**Gas-fired tilting drum stir-fry machine: product brief**

**Who needs it**
- Canteens and hotel kitchens that fry in bulk and are short of cooks.
- Dealers install it, and their fitters service it on site.
- 80 machines a year.

**What it must do**
- Cook 50 kg batches in a drum of the 700 mm class, tumbling the food by itself.
- Bring a full batch from 10 to 80 °C in about ten minutes. Heat must come in steps for small batches.
- Turn the drum at any speed from 6 to 20 rpm.
- Let the cook load over an edge no higher than 1,000 mm.
- Go from upright to fully poured in 20 seconds, and empty without scooping into a container whose rim stands 300 mm above the floor.

**Limits**
- 2,100 mm wide, 1,650 mm deep and 1,800 mm high, in every position of the drum.
- No more than 600 kg.

**Connections**
- Propane at 37 mbar, 1 inch pipe.
- 400 V three phase, 2.2 kW.
- Cold water at up to 6 bar, hose with G3/8 ends, for rinsing at the machine.

**Environment and safety**
- Steam, hot oil and daily hosing down; up to six hours of firing a day.
- No joint or gap where food lies.
- Gas safety to EN 203-1: gas shuts off when a flame is lost.
- On power failure the drum stays where it is.
- No finger may reach a nip point at the drum's mouth.

**Service**
- A fitter can lift the drum out without opening its drive.

**The maker**
- A builder of stainless kitchen equipment with sheet, tube, welding and machine shops. Foundries, forges, moulders, spinners, platers and drive suppliers are within reach.

## Design

**Two axes and a fire that follows**

I start with the loads. A 50 kg batch in a drum of 346 mm inside radius, carried up to the level of the drum's axis, asks 50 × 9.81 × 0.346 = 170 N·m of the spin. For the tilt I put the whole batch at the pouring lip, 776 mm from the tilt axis: 381 N·m. Heating 50 kg by 70 K in 600 s takes 50 × 3.8 × 70 / 600 = 22 kW into the food.

The fire has to stay under the food while the drum leans, so drum and burners tilt together in one firebox. A firebox hung from one column would load that column with 350 kg × 9.81 × 0.61 m = 2.1 kN·m. Two trunnions instead take about 1.7 kN of its weight each. The left one stands on a pedestal 120 by 400, the right one in the control cabinet, and a cross beam 60 high joins the two. The firebox's front corner sweeps a radius of 684, so an axis 960 above the floor clears the beam, whose top is at 242, by 34. Four legs of 40 mm tube, 110 long, lift pedestal and cabinet to that height. Without them the pouring lip would end at 234, under the container's rim at 300.

**Drum**

The drum holds about 315 litres, so a batch of some 100 litres fills a third. Its cylinder is rolled from 4 mm stainless 304. Bottom, cone and lip are spun, because they are round and dished, and 80 a year doesn't carry press tools. The shell's own seams are butt welds ground flush inside, and the hub's pilot is welded flush into the closed bottom. Three flights 60 high lift the food. Three slanted vanes in the cone hold it back when the drum turns right and carry it out when it turns left.

I could carry the drum on its spindle alone. But its two bearings span only 65 from end to end and the mouth's ring is 833 away, so 0.1 mm of play would show as at least 1.3 mm there. I add a running ring and two rollers, 38° to each side of the low line. Even if drum and food, 150 kg, hung wholly at the ring, each roller would take 1,472 / (2 cos 38°) = 934 N, on two 6004 bearings. The rollers are hardened 420. Their covers follow wall and ring at about 4 mm, with 7 above the ring, which rises when hot. That keeps fingers from the nip.

The spindle has two taper roller bearings 30210 in a cartridge under the floor. Heat is their enemy, so the drum's hub stands on a neck 36 long with a 4 mm wall: 0.036 / (16 × π × 0.096 × 0.004) = 1.9 K/W, or some 50 W for 100 K. One M12 bolt through the hollow shaft draws the hub down and two lugs take the torque. The drum lifts out and the bearings stay.

**Drives**

The spin motor gives 7.4 N·m × 60 × 0.65 = 289 N·m peak and 200 rated, against 170. At 1,420 rpm the drum turns at 23.7 rpm, and an inverter slows it. Without a brake, raised food could roll the drum back when the power fails, with up to 170 / 60 = 2.8 N·m at the motor. So the motor has a spring brake of 5 N·m. It carries the motor's end 56 past the firebox's floor, and a roof welded on behind the floor shelters it. The worm gearbox hangs on the shaft. An arm 118 long holds it with 290 / 0.118 = 2.5 kN on a post, and shims fill the measured gap so that tightening doesn't cock the spindle.

For the tilt I weigh a linear actuator. Over 120° a 200 mm crank shrinks to 200 × cos 60° = 100 mm of lever at both ends, so 900 N·m would need 9 kN in a place that is hosed down. A double worm gearbox of 900:1 sits dry in the cabinet, keyed on the trunnion, and gives the same torque everywhere. It is rated at 900 N·m. After the batch's 381 that leaves 519, so 300 kg of firebox and drum may have their mass centre up to 176 mm off the axis. The motor has a spring brake, and the gearbox's limiter slips at 1,300 N·m.

Hard stops lie 3° beyond each end. Three S355 arms, each 12 thick, share the key: 1,300 / 0.032 = 40.6 kN on 36 × 3.85 mm is 293 MPa, below the yield of 355. Six M12 bolts at 25 kN hold each trunnion flange by friction: 6 × 25 × 0.15 × 82.5 = 1,860 N·m.

**Gas and cables through the pivots**

A 1 inch hose looped beside a hot box that swings 120° would be knocked and splashed. I take the gas through a rotary union into the left trunnion, and the cables through the right one, away from the gas. Gas then passes a double solenoid valve, closed without current, to a manifold with three cocks. Bent 10 mm lines lead to a middle rail, an inner pair and an outer pair. Fifty nozzles of 1.3 kW give 65 kW, so the food must take up 34% of it. A carry-over tube past all five rails lights whichever are open, and three flame rods watch it and the middle rail. A cam lets the burner run only between 20 and 80° of tilt. An infrared limiter shuts the gas at 300 °C.

Motor and control cables leave the trunnion by a gland and run in clips outside the firebox. None enters it. Rinsing water crosses the cabinet in one welded pipe, with both screwed joints outside, and the removable panels close on sponge gaskets.

**Making and assembling**

At 80 a year, nearly everything flat is laser-cut and folded 304, and frames are sawn tube. Shafts, flanges and hub are turned. Welding pulls the firebox, so the cartridge's seat and both trunnion pads are milled after the last seam.

The frame is welded first, then bearings and trunnions go in. The firebox comes from the bench with spindle, spin drive and burner rack fitted, and hangs from a hoist while the trunnions slide on to its dowels. Tilt drive, drum, gas train, wiring and panels follow. For service, the motor cover gives access to the drum's bolt, and plugged holes to the flange bolts.

**Check against the brief**

- Batch of 50 kg: spin met, 200 against 170 N·m. Tilt to be tested by balancing the finished firebox.
- Ten-minute heating: to be tested.
- Heat in steps: met with three cocks. The middle rail must always burn, or the gas shuts, so about 15 kW is the least.
- Speed: met at the top, 23.7 rpm. Motor heating at 6 rpm is to be tested.
- Loading edge: met at cooking tilt, 992 at 65°. Just below that it rises past 1,000, so 65° is the least tilt for loading.
- Tilt time: met, 120° at 9.3°/s is 13 s of the 20 allowed.
- Emptying over a 300 rim: to be tested. The tilt ends at 120°, where the lip is at 960 - 616 = 344, 44 above the rim, and the cone's low side falls 120 - 90 - 28 = 2°. At 110° it would still climb 8°. At 130° it would fall 12°, but the lip would be only 271 above the floor. With so little fall the vanes must do the work. This is the design's weakest point.
- Size: met. Width 1,775, or about 1,840 with the lighting torch's hose, of 2,100; swept depth 776 + 742 = 1,518 of 1,650, with room in the motor cover for the spin brake; greatest height 1,736 of 1,800.
- Mass: estimated at 518 kg, to be weighed.
- Connections: met. At the gearboxes' ratings the motors give 0.76 + 0.37 = 1.13 kW, so power is 1.13 / 0.8 + 0.12 = 1.5 kW of the 2.2; gas enters by a 1 inch nipple, water by G3/8 sockets.
- Food zone: met, as long as flights and vanes are welded all round; the shell itself is flush.
- Hosing down, and bearing heat over six hours: to be tested.
- EN 203-1: to be tested for the burners. Missed at the lighting torch: it branches off ahead of the solenoid valve, and its gas runs on if the flame goes out. It needs a flame-failure valve, which isn't in the model yet.
- Power failure: met for the spin, with 2.8 N·m at the motor against a brake of 5. Not shown for the tilt: both brakes fall in, but the load at the tilt motor is up to 900 / 900 = 1 N·m, and its brake's torque isn't specified yet.
- Fingers: met, with gaps of 4 to 7 mm and the nip more than 20 mm behind them.
- Drum removal: met, with a hoist, once the motor cover and the rollers' covers are off.

Another risk isn't settled yet, at the right bearing. A drive stalled on the upright stop pushes the right trunnion up with about 1,300 / 0.124 + 1,300 / 0.185 = 17.5 kN. Both forces act outside the bearing, so it feels some 19 kN, less about 2 kN of weight. I take 18 kN as the limit of a plain cast iron housing, which is too close under a hot firebox. So both housings are of ductile iron, which costs more. Their upward limit has yet to be checked with the maker's safety factor. And both trunnion bearings are locked on their shafts, so the cross beam has to give when the firebox grows by some 2 mm. That takes some 300 N, little beside the 1.7 kN of weight on each bearing.

Four things and the other tests above still hold up the release, and the model below doesn't settle them:

1. Get the upward limit of the right bearing's housing from its maker. It must carry 19 - 2 = 17 kN with his safety factor.
2. Test the emptying at 120°. If food stays behind, the vanes must become higher or longer.
3. Specify the tilt brake's torque, above the 1 N·m that it has to hold.
4. Give the lighting torch its flame-failure valve.

design.py (build123d, millimetres) builds the pieces and their assembly, and ends with product, the parts list, where each made piece names the folder of its shop programs. Part 1 of 5:

FILE: design.py
"""Gas-fired tilting drum stir-fry machine: a 700 drum that spins in a firebox, which tilts on two trunnions."""

import math
from collections import namedtuple

from build123d import *


# Axes. Firebox and drum are measured from the point where the two axes cross, with z along the drum.
AXIS_Z = 960
TILT = 23
TILT_RANGE, OVERRUN = 120, 3  # the hard stops lie OVERRUN beyond each end
FIRING = (20, 80)  # tilt at which the burner may run
SPIN_RATIO, TILT_STAGE = 60, 30  # one worm for the spin, two in series for the tilt

# Sheet and tube
THIN, SKIN, WALL, WEB, PLATE = 1.5, 2, 3, 6, 12  # gauges
BEND = {THIN: 2, SKIN: 2, WALL: 4, WEB: 9}  # inside radius for each gauge
PITCH = {4: 0.7, 5: 0.8, 6: 1, 8: 1.25, 10: 1.5, 12: 1.75, 16: 2}  # ISO 261 coarse
CLEAR = {5: 5.5, 6: 6.6, 8: 9, 10: 11, 12: 13.5, 16: 17.5}  # ISO 273 medium
COVER_M = 5  # all covers take M5 button heads
RIVET_HOLE, RIVET_HEAD, RIVET_THREAD = 7, 1, (-6.5, -12)  # M5 rivet nuts in tube, on whose heads the panels sit
CLINCH_HOLE, CLINCH_BODY = {5: 6.4, 6: 8.7}, {5: (8.7, 2), 6: (11, 4)}  # self-clinching nuts in sheet
SLIP, TIGHT = 0.08, 0.02  # play of a spigot; interference of dowels and of bearing rings that turn under load
G1, G1_PITCH, G38, G14, G_FINE = 33.249, 2.309, 16.662, 13.157, 1.337  # pipe threads 1, 3/8 and 1/4: G to ISO 228, R and Rp to ISO 7-1
G1_CORE, G38_CORE, G14_CORE = 30.9, 15.25, 11.8  # their tapping sizes
R1_GAUGE, R38_GAUGE, R_TAPER = 10.4, 7.5, 16  # taper male threads R1 and R3/8: gauge lengths, and 1 in 16
PIPE, PIPE_WALL = 33.7, 3.2  # DN25 pipe

# Base
LEG_Z, LEG_H = 72, 110  # the legs lift the pouring lip over the container's rim
BASE_Z, BEAM_W, BEAM_H, BEAM_L = LEG_Z + LEG_H, 120, 60, 870
BEAM_TOP = BASE_Z + BEAM_H
FOOT_Y, FOOT_M, FOOT_D, FOOT_H, FOOT_STUD, FOOT_BALL = 400, 16, 80, 35, 80, 21
FOOT_BLOCK = (35.8, 30, 20)  # tapped flat bar inside the legs
PEDESTAL_X, PEDESTAL_D, PEDESTAL_TOP = -632, 400, 1115
PEDESTAL_OUT, PEDESTAL_IN = PEDESTAL_X - BEAM_W / 2, PEDESTAL_X + BEAM_W / 2
CAP_LIP, CAP_SCREW_Z, CAP_SCREW_Y = 36, PEDESTAL_TOP - 24, 120
COVER_BACK, COVER_H, COVER_R, COVER_T, COVER_HOLE = 190, 120, 10, 4, 60  # the union's cover: round about the trunnion, and reaching back
COVER_SCREW_Y, COVER_SCREW_Z = (25, 90, 155), 46
WINDOW_BACK, WINDOW_H = 170, 66  # hand hole behind that cover
LABEL_W, LABEL_H, LABEL_T, LABEL_Z = 84, 140, 0.5, 755
CROSS_W, WEDGE_L, WEDGE_H = 360, 122, 118

# Cabinet
CABINET_X, CABINET_W, CABINET_D, CABINET_TOP = 720, 380, 850, 1206
POST, RAIL_H = 40, 50
CABINET_IN, CABINET_OUT = CABINET_X - CABINET_W / 2, CABINET_X + CABINET_W / 2
FRONT, BACK = -CABINET_D / 2, CABINET_D / 2 + RIVET_HEAD
BAY_W, BAY_D = CABINET_W - 2 * POST, CABINET_D - 2 * POST
POST_X, POST_Y = (CABINET_W - POST) / 2, (CABINET_D - POST) / 2
LID_H, LID_PAD, LID_FRONT = 24, 5, 20
LID_OVER = THIN + LID_PAD + RIVET_HEAD
FRAME_TOP, SILL_Z = CABINET_TOP - LID_H, 832
RAIL_Z = (BASE_Z + RAIL_H / 2, SILL_Z - RAIL_H / 2, FRAME_TOP - RAIL_H / 2)
PANEL_SCREW_Z, RAIL_SCREW_Y, LID_SCREW_Z = (290, 680, 1070), 135, CABINET_TOP - 15
SET_BACK = 3  # front panel and recess behind the posts' faces
RECESS_DEEP, RECESS_RISE = 124, 226
CONTROL_HOLE, CONTROL_PITCH, CONTROL_ROWS = 22.3, 70, (178, 106)  # IEC 60947-5-1, 22 mm; rows up the slope
GUN_AT, OUTLET_AT = (606, 758), (600, 596)  # x and z on the front panel
GLAND_AT, INLET_Y = (660, 280), -350  # x and z on the back panel; the water inlet under the floor
CABINET_FLOOR_Z = BASE_Z + SET_BACK + THIN
WATER_D, WATER_L, WATER_OUT, WATER_THREAD, WATER_CORE, WATER_SEAT = 22, 26, 2, 12, 16, 8  # sockets G3/8 at the ends of the water pipe
TAPE_W, TAPE_T, TAPE_EDGE = 10, 1.5, 4  # sponge tape round the frame's openings: the panels squeeze it down to the rivet nuts' heads
LID_STRIP = (15, 32)  # sponge strip on the top rails, which the lid squeezes by 30 %
HANG_Y, HANG_NECK, HANG_HEAD, HANG_HOLE, HANG_DROP = 300, 5, 8, 8.5, 1.5  # the service panel hangs on two headed pins
HANDLE_AT, HANDLE_L, HANDLE_H, HANDLE_D = (250, 810), 100, 40, 10  # y and z of its bow handles
MOUNT_L, MOUNT_OVER = 830, 30  # mounting plate for the switchgear
DIN_Z, DIN_L, DIN_SCREW = (520, 340), 600, 270  # EN 60715 top-hat rails 35 x 7.5
EARTH_AT, EARTH_STUD_Y = (350, 340), 170  # y and z of the earth screw on that plate; the frame's earth stud
ANCHOR_Y, ANCHOR_D, ANCHOR_OFF = -100, 18, 19  # P-clip for the cables that go into the trunnion

# Trunnions
SHAFT, SHAFT_BORE, GAS_BORE = 60, 30, 25
JOURNAL = SHAFT - 0.03  # h7
FLANGE_D, FLANGE_T, FLANGE_PCD, FLANGE_M, FLANGE_HUB = 190, 14, 165, 12, (90, 6)
PAD_FACE, PAD_T = 449, 20
SPIGOT_D, SPIGOT_H, STUB_D, STUB_L, DOWEL, DOWEL_L = 100, 4, 50, 16, 10, 30
DOWEL_HOLE = DOWEL + 0.1  # H7 in the flange, which slides on: the spigot centres it, the dowels clock it
SHAFT_ROOT = PAD_FACE + FLANGE_T
LEFT_END, RIGHT_END = 655, 866
BEARING_X = (-612, 572)
BLOCK_H, BLOCK_L, BLOCK_W, BLOCK_BOLTS, BLOCK_FOOT, BLOCK_SEAT, BLOCK_RIM = 69.8, 241, 70, 184, 25, 110, 75.6  # UCP212
SEAT_Z, BLOCK_M, TIP_HOLE = AXIS_Z - BLOCK_H, 16, 30
SPLASH_D, SHAFT_HOLE, ACCESS_D = 96, 66, 30  # a socket reaches the flange bolts through the plugged access holes
PORT_X, PORT_M, PORT_SEAT, PORT_SPOT, PORT_DEEP = 495, 25, 25, 36, 10  # gland M25 x 1.5, by which the cables leave the drive trunnion

# Tilt drive
BEARER_W, BEARER_H, BEARER_X = 60, 80, (BEARING_X[1], 670)
SEAT_SPAN = ((535, 700), (-220, 150))
KEY_W, KEY_H, KEY_SEAT, KEY_FROM, KEY_L = 18, 11, 7, 613, 220  # DIN 6885 B 18 x 11
STOP_X, STOP_ARMS, STOP_R, STOP_HUB, STOP_W, STOP_M = 614, 3, 130, 50, 36, 6  # three plates side by side share the stalled motor's torque on the key
STOP_ROOT, STOP_RELIEF = 16, 21  # radii at their hubs, and of the hollows in their flanks, which pass over the switch plates
CAM_X, CAM_PITCH, CAM_T, CAM_R, CAM_LOBE, CAM_DWELL, CAM_M, CAM_SET = 656, 13, 8, 46, 60, 10, 4, 45
SWITCH_M, SWITCH_Y, SWITCH_GAP, SWITCH_SIDES = 12, 85, 1.5, (1, -1, 1)  # M12 x 1 inductive switches, on alternate sides to keep them two diameters apart
ARM_T, ARM_PCD, ARM_EYE = 10, 165, (-185, -35)
TILT_CASE_W, FIRST_DROP = 144, 260
TILT_CASE_X = SEAT_SPAN[0][1] + ARM_T + TILT_CASE_W / 2
CLIP_X, CLIP_GROOVE, CLIP_SLOT = 858, 57, 2.15  # DIN 471 60 x 2

# Firebox
BOX_TOP, BOX_BOTTOM = 466, -316
MOUTH_X, MOUTH_Y, WAIST_Y, SIDE_X, SIDE_Y, BACK_X, BACK_Y = 317, -498, -326, 441, 140, 265, 400
HALF_OUTLINE = [(MOUTH_X, MOUTH_Y), (MOUTH_X, WAIST_Y), (SIDE_X, -SIDE_Y), (SIDE_X, SIDE_Y), (BACK_X, BACK_Y)]
OUTLINE = HALF_OUTLINE + [(-x, y) for x, y in HALF_OUTLINE[::-1]]
TOP_RIM, BOTTOM_RIM, RIM_SCREW_Z = 28, 25, BOX_TOP - 17
RIM_PLAY, RIM_HOLE = 0.25, 6.5  # the top pan drops over the shell with that much room a side, and its screws have wide holes
FLOOR_Z, RING_Z = BOX_BOTTOM + SKIN, BOX_TOP - SKIN - WEB
SHELL_Z = (FLOOR_Z + BEND[SKIN], BOX_TOP - SKIN - BEND[SKIN])
OPENING_D, SIGHT_D, SIGHT_Y = 712, (44, 28), -392
CHANNEL_W, CHANNEL_LEG = 270, 42
RIB, RIB_Y, HUB_PLATE_X = 40, 100, (-140, 95)
SHIELD_Z, SHIELD_X, SHIELD_GAP, KERB = FLOOR_Z + 65, 392, 7, 6  # the heat shield lies on 65 of insulation, free all round its edge
SLEEVE_R, SLEEVE_T = 60.5, 1  # the sleeve round the drum's shaft, which carries that shield
LINER_R, LINER_ARC, LINER_LIPS, LINER_FLAT = 378, (48, 160), (64, 40), 8  # degrees from the burner side; the lips reach to the shell
LINER_H = RING_Z - SHIELD_Z - THIN - 8  # it hangs from the top ring, and grows by 6 when fired
BLANKET_T, BLANKET_PINS, PIN_WIRE, PIN_HOLE = 25, ((-45, 0, 45), (-240, 240)), 3, 3.8  # angles of the pins, and their heights from the middle
FLUE_L, FLUE_W, FLUE_PITCH, FLUE_ROWS, FLUE_X, FLUE_Z = 100, 12, 30, 16, 75, 140
CABLE_Y, CLIP_AT, NOTCH, FLOOR_EARTH_AT = 100, (350, -230), (26, 24), (205, 160)  # the cables' way outside the firebox, and its earth screw
HOOD_X, HOOD_Y, HOOD_DEEP, HOOD_FOOT, HOOD_SCREW_Y = (-150, 230), (-110, 496), 236, 28, (-70, 140, 350)
VENT_L, VENT_W, VENT_PITCH, GREASE_HOLE = 90, 6, 18, 20  # in that hood
LIMITER_Z, LIMITER_M, LIMITER_CLIP_Z = 214, 12, 20  # M12 x 1; it looks at the fired band of the drum's wall, from the side away from the flames
SIGHT_TUBE_D, SIGHT_TUBE_L, SIGHT_TUBE_OUT, SIGHT_THREAD, SIGHT_PORT = 18, 64, 8, 14, 24  # its tube ends in the blanket, short of the hot liner

# Drum
DRUM_R, DRUM_T, LIP_T = 350, 4, 3
DRUM_BOTTOM, DISH_DEEP, DISH_R = -210, 64, 50
SEAM_Z, CONE_Z, NECK_Z, LIP_H = 512, 528, 666, 45
NECK_R, LIP_R, SHOULDER_R = 272, 298, 12
THROAT_R = NECK_R + 1  # cone and lip are spun with a foot, which is cut out to its knuckle: the neck is flush inside, with a V for the weld outside
TRACK, TRACK_Z, TRACK_FIT = 20, 498, 0.2  # the ring slips over the wall with that much room a side
TRACK_R = DRUM_R + TRACK_FIT + TRACK
FLIGHTS, FLIGHT_H, FLIGHT_Z = 3, 60, (-130, 470)
VANE_Z, VANE_L, VANE_H, VANE_ANGLE, VANE_GAP = 600, 190, (50, 25), 45, 0.5  # in the cone: they carry food out when the drum turns left
HUB_D, HUB_RIM, HUB_PILOT, HUB_BOSS, HUB_M, HUB_THREAD = 196, 8, 60, 100, 12, 19
PILOT_HOLE = HUB_PILOT + 0.4
HUB_Z, HUB_NECK, HUB_BORE = -276, 36, 92  # seat, length and bore of the thin neck that keeps the drum's heat from the bearings: 2 K/W
LUG_W, LUG_H, LUG_FROM, HUB_SPIGOT = 20, 8, 44, 6  # two lugs on that neck take the drive

# Rollers
ROLLER_D, ROLLER_W, ROLLER_Z, ROLLER_ANGLE = 90, 32, 482, 38
ROLLER_R = TRACK_R + ROLLER_D / 2
BALL_BORE, BALL_OD, BALL_W, ROLLER_LIP, PIN_M = 20, 42, 12, 3, 12  # bearings 6004
BALL_Z, PIN_FOOT, PIN_DEEP = ROLLER_Z + ROLLER_LIP, 34, 18
PIN_GROOVE, ROLLER_GROOVE = (19, 1.3), (44.5, 1.85)  # DIN 471 20 x 1.2 and DIN 472 42 x 1.75: diameter and width
CAP_R, CAP_H, CAP_GAP, CAP_SCREW = 76, 67, 4, (94, 29)  # the rollers' covers follow wall and ring too closely for a finger
CAP_NOTCH = (TRACK_Z - TRACK / 2 - CAP_GAP - BOX_TOP, TRACK + 2 * CAP_GAP + 3)  # with 3 more above the ring, which rises when hot

# Spin drive
SEAL_D, SEAL_OD, SEAL_W, SEAL_STOP, COLLAR_D, COLLAR_T, SLINGER_D = 60, 80, 8, 72, 108, 12, 200
CONE_BORE, CUP_D, TAPER_T, CONE_W, CUP_W = 50, 90, 21.75, 20, 17  # taper roller bearings 30210
CARTRIDGE_D, CARTRIDGE_FLANGE, CARTRIDGE_T, CARTRIDGE_PCD, CARTRIDGE_Z = 118, 156, 15, 138, (-372, -292)
CARTRIDGE_SPOT, CARTRIDGE_SUNK = CARTRIDGE_FLANGE + 2, 1  # its seat, spot-faced in the welded firebox
CARTRIDGE_SEAT = FLOOR_Z + CARTRIDGE_SUNK
CARTRIDGE_M, END_M, END_DEEP, SUNK_D, SUNK_DEEP, CASE_M = 8, 6, 14, 11, 6.5, 10
CUP_Z, SHIM_T = (-368, -303), 0.5  # backs of the two cups, face to face; the shim is picked for 0.1 of end play
GREASE_Z, GREASE_M = -342, 8  # nipple M8 x 1, between the cups
SPIGOT_L = CUP_Z[0] - SHIM_T - CARTRIDGE_Z[0]
SPACER_L = CUP_Z[1] - CUP_Z[0] - 2 * TAPER_T
NUT_Z, NUT_T, NUT_PITCH = CUP_Z[0] + TAPER_T - CONE_W - SPACER_L, 11, 1.5  # lock nut KM10, which stands free below the cartridge
DRIVE_T, DRIVE_PILOT, END_PCD, REDUCER_PCD = 12, 80, 104, 150
TAIL_D, TAIL_Z, TAIL_KEY, TAIL_GROOVE = 35, (-522, -401), (10, 8, 5, 90), (33, 1.6)  # DIN 6885 A 10 x 8, 5 deep, 90 long; DIN 471 35 x 1.5
SPIN_CASE_D, SPIN_CASE_W, SPIN_CENTRES, SPIN_FACE = 176, 104, 75, 125
SPIN_CASE_Z = TAIL_Z[1] - SPIGOT_H - SPIN_CASE_W / 2
TAIL_CLIP_Z = TAIL_Z[1] - SPIN_CASE_W - 2 * SPIGOT_H
STAY_X, STAY_POST, STAY_SPIGOT, STAY_M, STAY_THREAD = -118, 30, 20, 16, 36  # the post that keeps the gear case from turning
STAY_SHIM = (17, 24, 2)  # DIN 988, packed to the gap between post and arm, so that the nut doesn't cock the spindle
STAY_L = FLOOR_Z - SPIN_CASE_Z - SPIN_CASE_W / 2 - ARM_T - STAY_SHIM[2]

# Gear motors
Motor = namedtuple("Motor", "flange bolts shaft fins long box brake")
Worm = namedtuple("Worm", "centres case wide worm hub face")
SPIN_MOTOR, SPIN_WORM = Motor(140, 115, 25, 174, 258, 134, 75), Worm(SPIN_CENTRES, SPIN_CASE_D, SPIN_CASE_W, 38, 50, SPIN_FACE)  # IEC 90S B14, size 075
TILT_MOTOR, TILT_WORM = Motor(120, 100, 20, 156, 237, 124, 45), Worm(110, 256, TILT_CASE_W, 44, 85, FIRST_DROP - 50)  # IEC 80 B14, size 110
FIRST_WORM = Worm(63, 152, 100, 32, TILT_WORM.worm, 115)  # size 063
BELL_T, ARM_PILOT, TAPPED_DEEP, PLUG_L = 10, 130, 22, 35

# Burners
BURNER, BURNER_WALL, BURNER_R, BURNER_Z = 25, 4, 5, (-235, 345)
BURNER_AT = {"middle": (0, -450), "inner": (110, -438), "outer": (205, -400)}
FEED_Y, FEED_Z = -510, {"middle": 84, "inner": 36, "outer": -30}  # the middle elbow swings clear of the tee below it as it is screwed in
NOZZLES, NOZZLE_TOP, NOZZLE_PITCH, NOZZLE_M, NOZZLE_L = 10, 322, 54, 10, 42  # M10 x 1
GASKET_BORE, GASKET_D, GASKET_T = 10.2, 14, 1  # each is sealed by a copper ring DIN 7603 at its root, which gas and air keep under 200 C
BAR_Z, BAR_H, BAR_DEEP, BAR_CLEAR, BAR_SCREW_Y, BAR_SCREW_DROP, RACK_M = (300, -84), 46, 120, 400, (-470, -425), 28, 6
BRIDGE_D, BRIDGE_WALL, BRIDGE_R, TEE, TEE_L, TEE_SOCKET, TEE_BORE, TEE_TAP = 14, 1.5, 28, 25, 44, 10, 10, 16
SOCKET_D, SOCKET_L, G14_DEEP, ELBOW_RISE, ELBOW_STOP = 18, 27.5, 12, 20, 18
ELECTRODE_X, ELECTRODE_Z, ELECTRODE_HOOK, SPARK_GAP = 26, NOZZLE_TOP - 4 * NOZZLE_PITCH, 18, 4  # the hooks stand over a nozzle's mouth
# The carry-over tube burns with the middle rail and passes a nozzle of every rail; a flame rod watches each of its ends
CARRY_R, CARRY_ARC, CARRY_Z, CARRY_FEED, CARRY_INLET = 408, 70, NOZZLE_TOP - 1.5 * NOZZLE_PITCH, 8, 10.5
PORTS, PORT_D, PORT_STEP, PORT_AIM, ROD_Z = 79, 1.5, 0.85, 45, CARRY_Z - 15  # ports 6 apart, by degrees, aimed at the third nozzles
JET_D, JET_L, JET_LEAD, AIR_D, MIXER_L = 0.7, 3, 4, 5, 22.5  # its mixer: 1.8 kW

# Gas train
INLET_X, INLET_ELBOW_R, NIPPLE_L, G1_DEEP, G1_LONG = -775, 38, 35, 16, 19
COCK_Z, STAY_D, STAY_Z, STAY_SLOT, TAP_Z = 775, 16, 868, 25, 882
RISER_X, RISER_SEAT, RISER_SPOT, RISER_BORE = -520, 23, 34, 20
GAS_DEEP = LEFT_END + RISER_X + 15
RETURN_Z, SOLENOID_Y = -112, 2 * INLET_ELBOW_R  # the gas leaves the trunnion downward and rises through the gas valve behind it
SOLENOID_W, SOLENOID_L, SOLENOID_SCREWS, SOLENOID_M, COIL_Y = 73, 93, 48, 6, (35, 110)  # a double valve block DN 20
RISER_FLANGE, RISER_FLANGE_T, O_RING, O_RING_GROOVE = 66, 10, (32, 3), (40, 2.3)
SOLENOID_Z = (RETURN_Z + RISER_FLANGE_T, RETURN_Z + RISER_FLANGE_T + SOLENOID_L)
IGNITER, IGNITER_Y, IGNITER_SCREWS = (60, 76, 55), 100, 92  # it hangs under the lower flange's tongue
MANIFOLD_Y, MANIFOLD_Z, MANIFOLD_END, MANIFOLD_R, MANIFOLD_SET = 12, 272, -468, 55, (45, 140)  # bent in one piece
GUARD_W, GUARD_H, GUARD_Y, GUARD_HOLE = 35, 25, (-447, -150), 4
VALVE_X, VALVE_Y, VALVE_SET, BRANCH_D, BRANCH_L, BRANCH_THREAD = -448, (-262, -352, -442), 45, 17.4, 50, 15
Valve = namedtuple("Valve", "thread bore long deep flats ball stem high reach")
ZONE_VALVE = Valve(G38, 10, 44, 10.5, 21, 14, 6.5, 38, 80)
MAIN_VALVE = Valve(G1, 25, 74, G1_DEEP, 40, 35, 10, 48, 72)
LINE_D, LINE_WALL, LINE_R, UNION_STOP = 10, 1, 20, 12
LINE_SIDE_X, LINE_TURN_Z, LINE_FRONT_X, LINE_DROP = (-332, -350, -368), (265, 255, 245), (-274, -289, -304), 60
TIE_Z, TIE_X, TIE_LEADS = 120, -220, (3.2, 7.6)  # three ties hold the electrodes' leads to the gas lines, in pairs
LOOM_Y, LOOM_Z, LOOM_LANES, LOOM_OUT = -130, 195, (7, 1, -4, -8), 20  # two more hold all four, side by side, to the manifold
LEAD_CLIP_AT, LEAD_CLIP_D, LEAD_CLIP_OFF = (140, 280), 4, 12  # x and z of two P-clips behind the upper cross bar's face, for the far flame rod's lead
TORCH_AT, TORCH_SLOPE, TORCH_L, TORCH_GRIP = (-175, 663), 38, 580, 95  # y and z of its clip
CLIP_D, CLIP_STAND, CLIP_W, CLIP_T = 18, 20, 14, 0.8
UNION_D, UNION_L, UNION_NECK, UNION_HEX = 56, 63, 14, (50, 20)  # rotary union G1, from the trunnion's end; a spanner turns its body on to the inlet

# Standard parts
HEXAGON = {6: (10, 4), 8: (13, 5.3), 10: (16, 6.4), 12: (18, 7.5), 16: (24, 10)}  # ISO 4017: across flats, head height
SOCKET, GRUB_SOCKET = {6: 5, 8: 6}, {4: 2, 6: 3, 10: 5}  # hexagon keys of the cap and set screws
NUT_H, THIN_NUT_H, WELD_NUT_H, WASHER_T = 14.8, 8, 13, 3  # M16
PIN_WASHER_T, LOCK_WASHER_T, STUD_COLLAR = 2.5, 2, 0.8
BLOCK_RING, BLOCK_SHORT, BLOCK_GRUB = 65.1, 25.4, 10  # inner ring of the UCP212
RAIL_W, RAIL_DEEP = 35, 7.5  # EN 60715
BEZEL_D, BEZEL_H, BARREL, CONTACT_DEEP, ISOLATOR_W, PUSH = 30, 9, 22, 45, 64, 4
Circlip = namedtuple("Circlip", "groove thick lug back hole wide gap")
TRUNNION_CLIP, PIN_CLIP = Circlip(CLIP_GROOVE, 2, 7.4, 5.8, 2.5, 5, 6.3), Circlip(PIN_GROOVE[0], 1.2, 4, 2.6, 2, 4, 3.6)  # DIN 471
TAIL_CLIP = Circlip(TAIL_GROOVE[0], 1.5, 5.6, 3.9, 2.5, 5, 5)
# Switchgear: its rail, its place along y, and its width, height and depth
SWITCHGEAR = {"Breaker": (0, 235, 54, 85, 75), "Power supply": (0, 175, 40, 90, 100), "Safety relay": (0, 130, 22.5, 100, 115),
              "Main contactor": (0, 80, 45, 77, 86), "Forward contactor": (0, -35, 45, 77, 86), "Reverse contactor": (0, -85, 45, 77, 86),
              "Overload relay": (0, -135, 45, 97, 80), "Inverter": (0, -215, 72, 142, 128),
              "Mains terminals": (1, 215, 50, 60, 48), "Burner controller": (1, 120, 60, 90, 115), "Flame relay": (1, 50, 45, 90, 100),
              "Burner relay": (1, 5, 18, 85, 70), "Control terminals": (1, -100, 160, 60, 48)}

X, Y, Z = Vector(1, 0, 0), Vector(0, 1, 0), Vector(0, 0, 1)
UP, DOWN = (Align.CENTER, Align.CENTER, Align.MIN), (Align.CENTER, Align.CENTER, Align.MAX)


# Helpers


def place(origin, z=Z, x=None):
    """A place with its z, and if it matters its x, along the given ways."""
    return Plane(origin, x_dir=x, z_dir=z).location


def polar(r, angle):
    return r * math.cos(math.radians(angle)), r * math.sin(math.radians(angle))


def bolt_circle(d, count, start=0, z=0):
    return [Pos(*polar(d / 2, start + 360 * k / count), z) for k in range(count)]


def inset(corners, by, closed=True):
    """The corners of the line that runs that far to the left."""
    points, moved = [Vector(*p) for p in corners], []
    ways = [(b - a).normalized() for a, b in zip(points, points[1:] + points[:closed])]
    for k, point in enumerate(points):
        before, after = Z.cross(ways[k - 1 if k or closed else 0]), Z.cross(ways[min(k, len(ways) - 1)])
        point = point + (before + after) * (by / (1 + before.dot(after)))
        moved.append((point.X, point.Y))
    return moved


def turn_at(corners, k):
    """How far a line turns at a corner, in radians, to the left positive."""
    a, b, c = (Vector(*corners[i % len(corners)]) for i in (k - 1, k, k + 1))
    return math.atan2((b - a).cross(c - b).Z, (b - a).dot(c - b))


def strip(corners, t, radii=None):
    """Section of bent sheet that lies to the left of the line through the corners; radii are inside ones."""
    back = inset(corners, t, closed=False)
    with BuildSketch() as section:
        Polygon(*corners, *back[::-1], align=None)
        for k, radius in enumerate(radii or [BEND[t]] * (len(corners) - 2), 1):
            inner, outer = (back[k], corners[k]) if turn_at(corners, k) > 0 else (corners[k], back[k])
            fillet(section.vertices().sort_by_distance((*inner, 0))[0], radius)
            fillet(section.vertices().sort_by_distance((*outer, 0))[0], radius + t)
    return section.sketch


def rectangle(x0, x1, y0, y1):
    return [(x0, y0), (x1, y0), (x1, y1), (x0, y1)]


def pan(outline, t, high):
    """A floor on z = 0 with a flange folded up on each side; the flanges are notched where the outline turns inward."""
    edge = BEND[t] + t
    floor = inset(outline, edge)
    with BuildPart() as tray:
        with BuildSketch():
            Polygon(*floor, align=None)
        extrude(amount=t)
        for k in range(len(floor)):
            a, b = Vector(*floor[k]), Vector(*floor[(k + 1) % len(floor)])
            along, slopes = (b - a).normalized(), [math.tan(turn_at(floor, i) / 2) for i in (k, k + 1)]
            notch = [round(1 - high * s) if s < 0 else 0 if s > 0.9 else t / 2 for s in slopes]
            ear = [relief + BEND[t] * s - 0.3 if s > 0 else 0 for relief, s in zip(notch, slopes)]
            long = (b - a).length - sum(notch)
            side = Plane(b - along * notch[1], x_dir=along.cross(Z), z_dir=-along)
            extrude(side * strip([(-1, 0), (edge, 0), (edge, high)], t), amount=long)
            with Locations(side.location * Pos(edge - t, edge, -ear[1])):
                Box(t, high - edge, long + sum(ear), align=Align.MIN)
    return tray.part


def box_tube(w, h, wall, corner=None):
    corner = corner or 1.5 * wall
    with BuildSketch() as section:
        RectangleRounded(w, h, corner)
        RectangleRounded(w - 2 * wall, h - 2 * wall, corner - wall, mode=Mode.SUBTRACT)
    return section.sketch


def profile(*corners):
    """Half section of a round piece from corners (diameter, z) or (diameter, z, chamfer)."""
    points = [(c[0] / 2, c[1]) for c in corners]
    with BuildSketch() as section:
        Polygon(*points, align=None)
        for point, corner in zip(points, corners):
            if len(corner) > 2:
                chamfer(section.vertices().sort_by_distance((*point, 0))[0], corner[2])
    return Plane.XZ * section.sketch


def pipe(points, d, wall, radius):
    with BuildPart() as bent:
        with BuildLine() as way:
            FilletPolyline(*points, radius=radius)
        with BuildSketch(Plane(points[0], z_dir=Vector(points[1]) - Vector(points[0]))):
            Circle(d / 2)
            Circle(d / 2 - wall, mode=Mode.SUBTRACT)
        sweep(path=way.line)
    return bent.part


def rod(start, way, d, long, mode=Mode.ADD):
    with Locations(place(start, way)):
        Cylinder(d / 2, long, align=UP, mode=mode)


def hexagon(start, way, flats, long, x=None, mode=Mode.ADD):
    with BuildSketch() as section:
        RegularPolygon(flats / 2, 6, major_radius=False)
    extrude(place(start, way, x) * section.sketch, amount=long, mode=mode)


def drill(places, d, deep):
    """Holes that go down from each place."""
    with Locations(*places):
        Cylinder(d / 2, deep, align=DOWN, mode=Mode.SUBTRACT)


def drill_blind(places, d, deep):
    """Holes that end in the drill's point."""
    drill(places, d, deep)
    with Locations(*[p * Pos(0, 0, -deep) for p in places]):
        Cone(0, d / 2, d / 2 / math.tan(math.radians(59)), align=DOWN, mode=Mode.SUBTRACT)


def tap_blind(places, m, deep):
    drill_blind(places, round(m - PITCH[m], 1), deep + 4 * PITCH[m])
    drill(places, m, deep)


# Places that several pieces share


def rim_screws():
    """Screws of the top pan: one on each side of the burner box, two on every other facet."""
    rim, places = inset(OUTLINE, -SKIN), []
    for k, (a, b) in enumerate(zip(rim, rim[1:])):
        a, b = Vector(*a, RIM_SCREW_Z), Vector(*b, RIM_SCREW_Z)
        places += [place(a + (b - a) * share, (b - a).cross(Z)) * Pos(0, 0, RIM_PLAY) for share in {0: [0.3], len(rim) - 2: [0.7]}.get(k, [0.28, 0.72])]
    return places


def rack_bolts():
    return [place((side * MOUTH_X, y, z - BAR_SCREW_DROP), X * side) for side in (-1, 1) for z in BAR_Z for y in BAR_SCREW_Y]


def roller_places():
    """Each roller's axis on the top pan; y points to the drum."""
    return [Rot(0, 0, side * ROLLER_ANGLE) * Pos(0, -ROLLER_R, BOX_TOP) for side in (-1, 1)]


def roller_cover_screws():
    return [roller * Pos(side * CAP_SCREW[0], CAP_SCREW[1], THIN) for roller in roller_places() for side in (-1, 1)]


def hood_screws():
    return [place((x, y, BOX_BOTTOM - THIN), -Z) for x in (HOOD_X[0] - HOOD_FOOT + 11, HOOD_X[1] + HOOD_FOOT - 11) for y in HOOD_SCREW_Y]


def back_facet(z):
    """On the right shell's slanted back facet, where it stands square to the drum's radius; y points to the floor."""
    a, b = Vector(SIDE_X, SIDE_Y), Vector(BACK_X, BACK_Y)
    out = (b - a).cross(Z).normalized()
    return place(out * a.dot(out) + Z * z, out, a - b)


def clip_studs():
    """On the right side, under the floor to the right and the left, and below the limiter."""
    y = CABLE_Y - ANCHOR_OFF
    return [place((SIDE_X, y, CLIP_AT[1]), X, -Y), *[place((side * CLIP_AT[0], y, BOX_BOTTOM), -Z, -Y) for side in (1, -1)],
            back_facet(LIMITER_CLIP_Z) * Pos(ANCHOR_OFF, 0, 0)]


def liner_place(side):
    return Rot(0, 0, side * sum(LINER_ARC) / 2 - 90) * Pos(0, 0, RING_Z - LINER_H / 2)


def sight_port():
    """The limiter's line of sight in liner and blanket. Both sides take the same two pieces; on the left each covers the other's hole."""
    return liner_place(1).inverse() * back_facet(LIMITER_Z)


def igniter_screws(z):
    return [Pos(0, side * IGNITER_SCREWS / 2, z) for side in (-1, 1)]


def solenoid_screws(z):
    return [Pos(x * SOLENOID_SCREWS / 2, y * SOLENOID_SCREWS / 2, z) for x in (-1, 1) for y in (-1, 1)]


def union_cover_screws():
    return [Pos(-y, side * COVER_SCREW_Z, COVER_T) for side in (-1, 1) for y in COVER_SCREW_Y]


def handle_screws():
    return [(side * HANDLE_AT[0], HANDLE_AT[1] + end * HANDLE_L / 2) for side in (-1, 1) for end in (-1, 1)]


def blanket_pins():
    return [Rot(0, 0, angle) * place((LINER_R, 0, z), X) for angle in BLANKET_PINS[0] for z in BLANKET_PINS[1]]


def carry_ports():
    """On the carry-over tube, which lies about the drum's axis, evenly to both sides of x."""
    aim = Vector(-math.cos(math.radians(PORT_AIM)), 0, -math.sin(math.radians(PORT_AIM)))
    return [Rot(0, 0, (k - PORTS // 2) * PORT_STEP) * place(X * CARRY_R + aim * (BRIDGE_D / 2), aim) for k in range(PORTS)]


def control_places():
    """The upper row from the left, then the lower one, about the cabinet's middle."""
    up = Vector(0, RECESS_DEEP, RECESS_RISE).normalized()
    return [place(Vector(k * CONTROL_PITCH, FRONT + SET_BACK, SILL_Z) + up * row, X.cross(up), X) for row in CONTROL_ROWS for k in (-1, 0, 1)]


def burner_places(zone):
    x, y = BURNER_AT[zone]
    return [Pos(side * x, y, 0) for side in ((-1, 1) if x else (1,))]


def nozzle_places():
    return [place((0, BURNER / 2, NOZZLE_TOP - k * NOZZLE_PITCH), Y) for k in range(NOZZLES)]


def feed_z(zone):
    """Height at which a zone's gas line reaches its elbow."""
    return FEED_Z[zone] - (0 if zone == "middle" else TEE / 2 + ELBOW_RISE)


def line_points(zone):
    """A gas line from its cock, round the corner of the burner box, to its elbow."""
    k = list(FEED_Z).index(zone)
    start, side, front = VALVE_X + ZONE_VALVE.long / 2 + UNION_STOP, LINE_SIDE_X[k], LINE_FRONT_X[k]
    facet = [(start + 32, VALVE_Y[k], MANIFOLD_Z), (side, VALVE_Y[k] - 75, MANIFOLD_Z)] if k == 0 else [(side, VALVE_Y[k], MANIFOLD_Z)]
    return [(start, VALVE_Y[k], MANIFOLD_Z), *facet, (side, FEED_Y, LINE_TURN_Z[k]), (front, FEED_Y, LINE_TURN_Z[k] - LINE_DROP),
            (front, FEED_Y, feed_z(zone)), (-ELBOW_STOP, FEED_Y, feed_z(zone))]


def bridge_points(zone):
    x, y = BURNER_AT[zone]
    return [(TEE_L / 2 - TEE_SOCKET, 0, 0), (x, 0, 0), (x, y - BURNER / 2 - FEED_Y, 0)]


def throat_edge(line, t):
    """How far the edge of a spun piece's throat lies behind the inner face of its foot."""
    corners, (knuckle, *_) = line
    centre = NECK_R - knuckle * math.tan(turn_at(corners, 1) / 2)
    return math.sqrt((knuckle + t) ** 2 - (THROAT_R - centre) ** 2) - knuckle


MANIFOLD_POINTS = [(0, SOLENOID_Y, SOLENOID_Z[1] + RISER_FLANGE_T), (0, SOLENOID_Y, MANIFOLD_SET[0]), (0, MANIFOLD_Y, MANIFOLD_SET[1]),
                   (0, MANIFOLD_Y, MANIFOLD_Z), (0, MANIFOLD_END, MANIFOLD_Z)]
WATER_ENDS = [Vector(OUTLET_AT[0], FRONT + SET_BACK - WATER_OUT, OUTLET_AT[1]), Vector(OUTLET_AT[0], INLET_Y, CABINET_FLOOR_Z - THIN / 2 - WATER_OUT)]
WATER_POINTS = [tuple(WATER_ENDS[0] + Y * (WATER_L - WATER_SEAT)), (OUTLET_AT[0], INLET_Y, OUTLET_AT[1]), tuple(WATER_ENDS[1] + Z * (WATER_L - WATER_SEAT))]
UNION_COVER = place((PEDESTAL_OUT, 0, AXIS_Z), -X, -Y)
TORCH_CLIP = place((PEDESTAL_OUT, *TORCH_AT), -X, Vector(0, *polar(1, TORCH_SLOPE)))
FIRST_STAGE = place((TILT_WORM.centres, -FIRST_DROP, 0), Y, -Z)  # in the tilt gear case
# Inside faces of the spun pieces, from the clamped face outward, and their knuckle radii
DISH_LINE = ([(0, 0), (DRUM_R - DRUM_T, 0), (DRUM_R - DRUM_T, DISH_DEEP - DRUM_T)], [DISH_R])
CONE_LINE = ([(0, 0), (NECK_R, 0), (DRUM_R - DRUM_T, NECK_Z - CONE_Z), (DRUM_R - DRUM_T, NECK_Z - SEAM_Z)], [DRUM_T, SHOULDER_R])
LIP_LINE = ([(0, 0), (NECK_R, 0), (LIP_R, LIP_H)], [2 * LIP_T])
LIP_FOOT = NECK_Z + throat_edge(CONE_LINE, DRUM_T) + throat_edge(LIP_LINE, LIP_T)
CONE_LEAN = math.atan2(DRUM_R - DRUM_T - NECK_R, NECK_Z - CONE_Z)
VANE_R = NECK_R + (NECK_Z - VANE_Z) * math.tan(CONE_LEAN)


# Base: TIG-welded stainless steel


def make_foot_beam():
    with BuildPart() as beam:
        extrude(box_tube(BEAM_W, BEAM_H, WALL), amount=BEAM_L / 2 - WALL, both=True)
        drill([place((0, -BEAM_H / 2, side * FOOT_Y), -Y) for side in (-1, 1)], CLEAR[FOOT_M], WALL)  # the beam breathes through its legs
    return beam.part


def make_beam_cap():
    with BuildPart() as cap:
        with BuildSketch():
            RectangleRounded(BEAM_W, BEAM_H, 1.5 * WALL)
        extrude(amount=WALL)
    return cap.part


def make_leg():
    with BuildPart() as leg:
        extrude(box_tube(POST, POST, SKIN), amount=LEG_H)
    return leg.part


def make_foot_block():
    with BuildPart() as block:
        Box(*FOOT_BLOCK)
        Hole(FOOT_M / 2)
    return block.part


def make_pedestal():
    """Outer face, front and back in one channel, about the pedestal's middle."""
    w, d, here = BEAM_W / 2, PEDESTAL_D / 2, Pos(-PEDESTAL_X, 0, 0)
    with BuildPart() as channel:
        extrude(Plane.XY.offset(BEAM_TOP) * strip([(w, d), (-w, d), (-w, -d), (w, -d)], WALL), amount=PEDESTAL_TOP - WALL - BEAM_TOP)
        with BuildSketch(Plane(here * UNION_COVER)):
            with Locations(((WINDOW_H / 2 - WINDOW_BACK) / 2, 0)):
                SlotOverall(WINDOW_BACK + WINDOW_H / 2, WINDOW_H)
        extrude(amount=-WALL, mode=Mode.SUBTRACT)
        drill([here * UNION_COVER * p for p in union_cover_screws()] + [here * TORCH_CLIP], CLINCH_HOLE[COVER_M], COVER_T + WALL)
        with BuildSketch(Plane((-w, 0, STAY_Z), x_dir=Z, z_dir=X)):  # the inlet's stay floats here
            SlotOverall(STAY_SLOT, STAY_D + 1)
        extrude(amount=WALL, mode=Mode.SUBTRACT)
    return channel.part


def make_pedestal_wall():
    """The inner wall, about the tilt axis; it stands on the rounded corner of the foot beam."""
    with BuildPart() as wall:
        with BuildSketch():
            Polygon(*rectangle(WALL - PEDESTAL_D / 2, PEDESTAL_D / 2 - WALL, BEAM_TOP - 0.25 - AXIS_Z, PEDESTAL_TOP - WALL - BEND[WALL] - AXIS_Z), align=None)
            Circle(SHAFT_HOLE / 2, mode=Mode.SUBTRACT)
            with Locations((FLANGE_PCD / 2, 0)):
                Circle(ACCESS_D / 2, mode=Mode.SUBTRACT)
            with Locations(*[(side * CAP_SCREW_Y, CAP_SCREW_Z - AXIS_Z) for side in (-1, 1)]):
                Circle(CLINCH_HOLE[COVER_M] / 2, mode=Mode.SUBTRACT)
        extrude(amount=WALL)
    return wall.part


def make_pedestal_seat():
    with BuildPart() as seat:
        with BuildSketch():
            RectangleRounded(BEAM_W - 2 * WALL, PEDESTAL_D - 2 * WALL, BEND[WALL] + 2)
            with Locations(*[(BEARING_X[0] - PEDESTAL_X, side * BLOCK_BOLTS / 2) for side in (-1, 1)]):
                Circle(CLEAR[BLOCK_M] / 2, mode=Mode.SUBTRACT)  # for the pillow block UCP212
        extrude(amount=-PLATE)
    return seat.part


def make_pedestal_cap():
    w, edge = BEAM_W / 2, BEND[WALL] + WALL
    with BuildPart() as cap:
        with BuildSketch() as top:
            Polygon(*rectangle(-w, w + WALL - edge, -PEDESTAL_D / 2, PEDESTAL_D / 2), align=None)
            fillet(top.vertices().group_by(Axis.X)[0], edge)
        extrude(amount=-WALL)
        extrude(Plane.XZ * strip([(w + WALL, -CAP_LIP), (w + WALL, 0), (0, 0)], WALL), amount=PEDESTAL_D / 2 - 2 * WALL, both=True)
        drill([place((w + WALL, side * CAP_SCREW_Y, CAP_SCREW_Z - PEDESTAL_TOP), X) for side in (-1, 1)], CLEAR[COVER_M], WALL)
    return cap.part


def make_union_cover():
    with BuildPart() as cover:
        with BuildSketch() as face:
            Circle(COVER_H / 2)
            Rectangle(COVER_BACK, COVER_H, align=(Align.MAX, Align.CENTER))
            fillet(face.vertices().group_by(Axis.X)[0], COVER_R)
            Circle(COVER_HOLE / 2, mode=Mode.SUBTRACT)  # clears the rotary union
        extrude(amount=COVER_T)
        drill(union_cover_screws(), CLEAR[COVER_M], COVER_T)
    return cover.part


def make_rating_plate():
    with BuildPart() as plate:
        with BuildSketch():
            RectangleRounded(LABEL_W, LABEL_H, 2)
        extrude(amount=LABEL_T)
    return plate.part


def make_splash_seal():
    with BuildPart() as seal:
        Cylinder(SPLASH_D / 2, WALL, align=UP)
        Hole(SHAFT / 2 - 0.5)  # stretched over the trunnion
    return seal.part


def cross_beam_top():
    """The cross beam's upper edge from right to left, with a wedge at each end."""
    left, right = PEDESTAL_IN, CABINET_IN - SKIN
    return [(right, BEAM_H + WEDGE_H), (right - WEDGE_L, BEAM_H), (left + WEDGE_L, BEAM_H), (left, BEAM_H + WEDGE_H)]


def make_cross_beam_side():
    top = cross_beam_top()
    with BuildPart() as side:
        with BuildSketch() as face:
            Polygon((top[-1][0], 0), (top[0][0], 0), *top, align=None)
            fillet(face.vertices().group_by(Axis.Y)[1], BEND[WALL])
        extrude(amount=WALL / 2, both=True)
    return side.part


def make_cross_beam_deck():
    top = [Vector(*p) for p in cross_beam_top()]
    short = WALL * WEDGE_H / WEDGE_L  # its square-cut ends just meet pedestal and cabinet
    ends = [a + (b - a).normalized() * short for a, b in ((top[0], top[1]), (top[3], top[2]))]
    with BuildPart() as deck:
        extrude(Plane.XZ * strip([(p.X, p.Y) for p in (ends[0], top[1], top[2], ends[1])], WALL), amount=CROSS_W / 2 - WALL, both=True)
    return deck.part


# Cabinet: a welded tube frame with sheet panels


def make_post():
    with BuildPart() as post:
        extrude(Plane.XY.offset(BASE_Z) * box_tube(POST, POST, SKIN), amount=CABINET_TOP - THIN - BASE_Z)
        drill([place(face * (POST / 2) + Z * z, face) for face in (X, Y) for z in (*PANEL_SCREW_Z, LID_SCREW_Z)], RIVET_HOLE, SKIN)
    return post.part


def make_short_rail():
    with BuildPart() as rail:
        extrude(box_tube(POST, RAIL_H, SKIN), amount=BAY_W / 2, both=True)
    return rail.part


def make_long_rail():
    with BuildPart() as rail:
        extrude(box_tube(POST, RAIL_H, SKIN), amount=BAY_D / 2, both=True)
        drill([place((POST / 2, 0, side * RAIL_SCREW_Y), X) for side in (-1, 1)] + [place((0, RAIL_H / 2, -ANCHOR_Y), Y)], RIVET_HOLE, SKIN)
    return rail.part


def make_bearer():
    with BuildPart() as bearer:
        extrude(box_tube(BEARER_W, BEARER_H, WALL), amount=BAY_D / 2, both=True)
        drill([place((0, BEARER_H / 2, side * BLOCK_BOLTS / 2), Y) for side in (-1, 1)], TIP_HOLE, WALL)  # clears the weld nuts
    return bearer.part


def make_drive_seat():
    with BuildPart() as seat:
        with BuildSketch() as face:
            Polygon(*rectangle(*[x - BEARING_X[1] for x in SEAT_SPAN[0]], *SEAT_SPAN[1]), align=None)
            fillet(face.vertices(), 3)
            with GridLocations(0, BLOCK_BOLTS, 1, 2):
                Circle(CLEAR[BLOCK_M] / 2, mode=Mode.SUBTRACT)  # for the pillow block UCP212
        extrude(amount=-PLATE)
    return seat.part


def make_stop_block():
    with BuildPart() as block:
        with BuildSketch():
            Rectangle(STOP_W, BLOCK_H, align=(Align.CENTER, Align.MIN))
        extrude(amount=PLATE / 2, both=True)
    return block.part


def make_torque_lug():
    with BuildPart() as lug:
        with BuildSketch():
            Circle(28)
            Rectangle(56, BLOCK_H + ARM_EYE[1], align=(Align.CENTER, Align.MAX))
            Circle(CLEAR[16] / 2, mode=Mode.SUBTRACT)
        extrude(amount=PLATE)
    return lug.part


def make_switch_plate():
    with BuildPart() as plate:
        with BuildSketch() as face:
            Polygon(*rectangle(-CAM_PITCH - 11, CAM_PITCH + 11, -BLOCK_H, 18), align=None)
            fillet(face.vertices().group_by(Axis.Y)[-1], 5)
            with GridLocations(2 * CAM_PITCH, 0, 2, 1):
                Circle(SWITCH_M / 2, mode=Mode.SUBTRACT)
        extrude(amount=-WEB)
    return plate.part


def make_inner_panel():
    with BuildPart() as panel:
        with BuildSketch():
            Polygon(*rectangle(FRONT + 2 * SET_BACK, -FRONT - 2 * SET_BACK, BASE_Z - AXIS_Z, FRAME_TOP - AXIS_Z), align=None)
            Circle(SHAFT_HOLE / 2, mode=Mode.SUBTRACT)
            with Locations((0, FLANGE_PCD / 2)):
                Circle(ACCESS_D / 2, mode=Mode.SUBTRACT)
        extrude(amount=SKIN)
    return panel.part


def make_front_panel():
    with BuildPart() as panel:
        with BuildSketch():
            Polygon(*rectangle(-BAY_W / 2, BAY_W / 2, BASE_Z + RAIL_H, SILL_Z - RAIL_H), align=None)
            with Locations((GUN_AT[0] - CABINET_X, GUN_AT[1])):
                Circle(CLINCH_HOLE[COVER_M] / 2, mode=Mode.SUBTRACT)
            with Locations((OUTLET_AT[0] - CABINET_X, OUTLET_AT[1])):
                Circle(WATER_D / 2 + 0.2, mode=Mode.SUBTRACT)
        extrude(amount=-SKIN)
    return panel.part


def make_cabinet_floor():
    with BuildPart() as floor:
        Box(BAY_W, BAY_D, THIN)
        with Locations((OUTLET_AT[0] - CABINET_X, INLET_Y)):
            Hole(WATER_D / 2 + 0.2)
    return floor.part


def make_water_pipe():
    """In one length, with its sockets seal-welded through front panel and floor: every threaded water joint lies outside the cabinet."""
    return pipe(WATER_POINTS, BRIDGE_D, BRIDGE_WALL, BRIDGE_R)


def make_water_socket():
    bore, seat = BRIDGE_D - 2 * BRIDGE_WALL, WATER_SEAT - WATER_L
    with BuildPart() as socket:
        revolve(profile((BRIDGE_D + 0.5, -WATER_L), (WATER_D, -WATER_L, 1), (WATER_D, 0, 0.5), (G38, 0), (G38, -WATER_THREAD), (G38_CORE, -WATER_THREAD),  # G3/8
                        (G38_CORE, -WATER_CORE), (bore, -WATER_CORE), (bore, seat), (BRIDGE_D + 0.5, seat)), Axis.Z)
    return socket.part

def make_back_panel():
    with BuildPart() as panel:
        with BuildSketch() as face:
            Polygon(*rectangle(-CABINET_W / 2, CABINET_W / 2, BASE_Z, CABINET_TOP - 5), align=None)
            fillet(face.vertices(), 3)
            with Locations(*[(side * POST_X, z) for side in (-1, 1) for z in (*PANEL_SCREW_Z, LID_SCREW_Z)]):
                Circle(CLEAR[COVER_M] / 2, mode=Mode.SUBTRACT)
            with Locations((GLAND_AT[0] - CABINET_X, GLAND_AT[1])):
                Circle(10.2, mode=Mode.SUBTRACT)  # gland M20
        extrude(amount=-THIN)
    return panel.part


def service_screws():
    return [(side * POST_Y, z) for side in (-1, 1) for z in PANEL_SCREW_Z] + [(side * RAIL_SCREW_Y, z) for side in (-1, 1) for z in RAIL_Z[::2]]


def make_service_panel():
    with BuildPart() as panel:
        with BuildSketch() as face:
            Polygon(*rectangle(FRONT + 2 * SET_BACK, -FRONT - 2 * SET_BACK, BASE_Z + SET_BACK, FRAME_TOP - 5), align=None)
            fillet(face.vertices(), 3)
            with Locations(*service_screws(), *handle_screws()):
                Circle(CLEAR[COVER_M] / 2, mode=Mode.SUBTRACT)
            with Locations(*[(side * HANG_Y, RAIL_Z[2] - HANG_DROP) for side in (-1, 1)]):
                Circle(HANG_HOLE / 2, mode=Mode.SUBTRACT)
        extrude(amount=THIN)
    return panel.part


def make_panel_pin():
    neck = RIVET_HEAD + 2 * THIN
    with BuildPart() as pin:
        revolve(profile((0, 0), (HANG_HEAD, 0), (HANG_HEAD, RIVET_HEAD), (HANG_NECK, RIVET_HEAD), (HANG_NECK, neck), (HANG_HEAD, neck), (HANG_HEAD, neck + 3, 1.5), (0, neck + 3)), Axis.Z)
    return pin.part


def make_control_panel():
    """Slope, back and ceiling of the recess."""
    back, top = FRONT + SET_BACK + RECESS_DEEP, FRAME_TOP - RAIL_H
    foot = Vector(FRONT + SET_BACK, SILL_Z) + Vector(RECESS_DEEP, RECESS_RISE).normalized() * (SKIN * RECESS_DEEP / RECESS_RISE)
    with BuildPart() as panel:
        extrude(Plane.YZ * strip([(FRONT + POST, top + SET_BACK), (back, top + SET_BACK), (back, SILL_Z + RECESS_RISE), (foot.X, foot.Y)], SKIN), amount=BAY_W / 2 - SKIN, both=True)
        drill(control_places(), CONTROL_HOLE, SKIN)
    return panel.part


def make_recess_cheek():
    front, back, top, land = FRONT + SET_BACK, FRONT + SET_BACK + RECESS_DEEP, FRAME_TOP - RAIL_H, 9
    with BuildPart() as cheek:
        with BuildSketch():
            Polygon((front, SILL_Z), (front + land, SILL_Z), (back + land, SILL_Z + RECESS_RISE), (back + land, top + land),
                    (FRONT + POST, top + land), (FRONT + POST, top), (front, top), align=None)
        extrude(amount=SKIN / 2, both=True)
    return cheek.part


def make_cabinet_lid():
    """It overhangs at the front and the sides, and is screwed to both back posts and the outer front one."""
    w = CABINET_W / 2 + LID_OVER
    with BuildPart() as lid:
        add(pan(rectangle(-w, w, FRONT - LID_FRONT, BACK + 2 * THIN), THIN, LID_H), rotation=(0, 180, 0))
        drill([place((side * POST_X, BACK + 2 * THIN, LID_SCREW_Z - CABINET_TOP), Y) for side in (-1, 1)], CLEAR[COVER_M], THIN)
        drill([place((w, -POST_Y, LID_SCREW_Z - CABINET_TOP), X)], CLEAR[COVER_M], THIN)
    return lid.part


def make_lid_pad():
    with BuildPart() as pad:
        Cylinder(8, LID_PAD, align=DOWN)
        Hole(CLEAR[COVER_M] / 2)
    return pad.part


def make_mounting_plate():
    with BuildPart() as plate:
        with BuildSketch() as face:
            Polygon(*rectangle(-MOUNT_L / 2, MOUNT_L / 2, PANEL_SCREW_Z[0] - MOUNT_OVER, PANEL_SCREW_Z[1] + MOUNT_OVER), align=None)
            fillet(face.vertices(), 3)
            with Locations(*[(side * POST_Y, z) for side in (-1, 1) for z in PANEL_SCREW_Z[:2]]):
                Circle(CLEAR[COVER_M] / 2, mode=Mode.SUBTRACT)
            with Locations(*[(k * DIN_SCREW, z) for k in (-1, 0, 1) for z in DIN_Z], EARTH_AT):
                Circle(CLINCH_HOLE[COVER_M] / 2, mode=Mode.SUBTRACT)
        extrude(amount=SKIN)
    return plate.part


# Trunnions and tilt drive


def make_trunnion_pad():
    """Its face is z = 0; it is welded into a side channel, and shuts the trunnion's bore off from the fire."""
    with BuildPart() as pad:
        revolve(profile((0, -PAD_T), (FLANGE_D, -PAD_T, 1), (FLANGE_D, 0, 1), (SPIGOT_D, 0, 0.8), (SPIGOT_D, -SPIGOT_H - 1), (0, -SPIGOT_H - 1)), Axis.Z)
        drill(bolt_circle(FLANGE_PCD, 6), FLANGE_M, PAD_T)
        drill(bolt_circle(FLANGE_PCD, 2, 90), DOWEL - TIGHT, PAD_T)
    return pad.part


def make_trunnion_flange():
    hub, top = FLANGE_HUB[0], FLANGE_T + FLANGE_HUB[1]
    with BuildPart() as flange:
        revolve(profile((STUB_D, -SPIGOT_H, 0.5), (SPIGOT_D - SLIP, -SPIGOT_H, 0.8), (SPIGOT_D - SLIP, 0), (FLANGE_D, 0, 1), (FLANGE_D, FLANGE_T, 1.5), (hub, FLANGE_T),
                        (hub, top, 4), (SHAFT + 0.2, top, 1), (SHAFT + 0.2, FLANGE_T), (STUB_D, FLANGE_T, 1)), Axis.Z)
        drill(bolt_circle(FLANGE_PCD, 6, 0, FLANGE_T), CLEAR[FLANGE_M], FLANGE_T)
        drill(bolt_circle(FLANGE_PCD, 2, 90, FLANGE_T), DOWEL_HOLE, FLANGE_T)
    return flange.part


def make_gas_trunnion():
    """The left shaft, from its shoulder on the flange: gas comes in at the end and leaves by the side."""
    long, port = LEFT_END - SHAFT_ROOT, -RISER_X - SHAFT_ROOT
    with BuildPart() as shaft:
        revolve(profile((0, -STUB_L), (STUB_D - 0.1, -STUB_L, 1), (STUB_D - 0.1, 0), (JOURNAL, 0), (JOURNAL, long, 1), (0, long)), Axis.Z)  # seat of a UCP212
        drill_blind([Pos(0, 0, long)], GAS_BORE, GAS_DEEP)
        drill([Pos(0, 0, long)], G1_CORE, G1_DEEP + 12)
        drill([Pos(0, 0, long)], G1, G1_DEEP + 4)  # G1 for the rotary union
        drill([place((SHAFT / 2, 0, port), X)], RISER_SPOT, SHAFT / 2 - RISER_SEAT)
        drill([place((SHAFT / 2, 0, port), X)], RISER_BORE, SHAFT / 2)
    return shaft.part


def make_drive_trunnion():
    """The right shaft, from its shoulder on the flange: keyed for the reducer, hollow for the cables."""
    long, groove, port = RIGHT_END - SHAFT_ROOT, CLIP_X - SHAFT_ROOT, place((0, -SHAFT / 2, PORT_X - SHAFT_ROOT), -Y)
    with BuildPart() as shaft:
        revolve(profile((SHAFT_BORE, -STUB_L, 1.5), (STUB_D - 0.1, -STUB_L, 1), (STUB_D - 0.1, 0), (JOURNAL, 0), (JOURNAL, groove), (CLIP_GROOVE, groove),
                        (CLIP_GROOVE, groove + CLIP_SLOT), (JOURNAL, groove + CLIP_SLOT), (JOURNAL, long, 1), (SHAFT_BORE, long, 1.5)), Axis.Z)
        with BuildSketch(Plane((SHAFT / 2 - KEY_SEAT, 0, KEY_FROM - SHAFT_ROOT + KEY_L / 2), x_dir=Z, z_dir=X)):
            SlotCenterToCenter(KEY_L, KEY_W)
        extrude(amount=KEY_SEAT, mode=Mode.SUBTRACT)
        drill([port], PORT_SPOT, SHAFT / 2 - PORT_SEAT)
        drill([port], PORT_M, SHAFT / 2 - PORT_SEAT + PORT_DEEP)
        drill([port], PORT_M - 1.5, SHAFT / 2)
    return shaft.part


def keyed_bore(wide):
    with BuildSketch() as bore:
        Circle(SHAFT / 2 + 0.15)
        Rectangle(SHAFT / 2 + KEY_H - KEY_SEAT + 0.5, wide, align=(Align.MIN, Align.CENTER))
    return bore.sketch
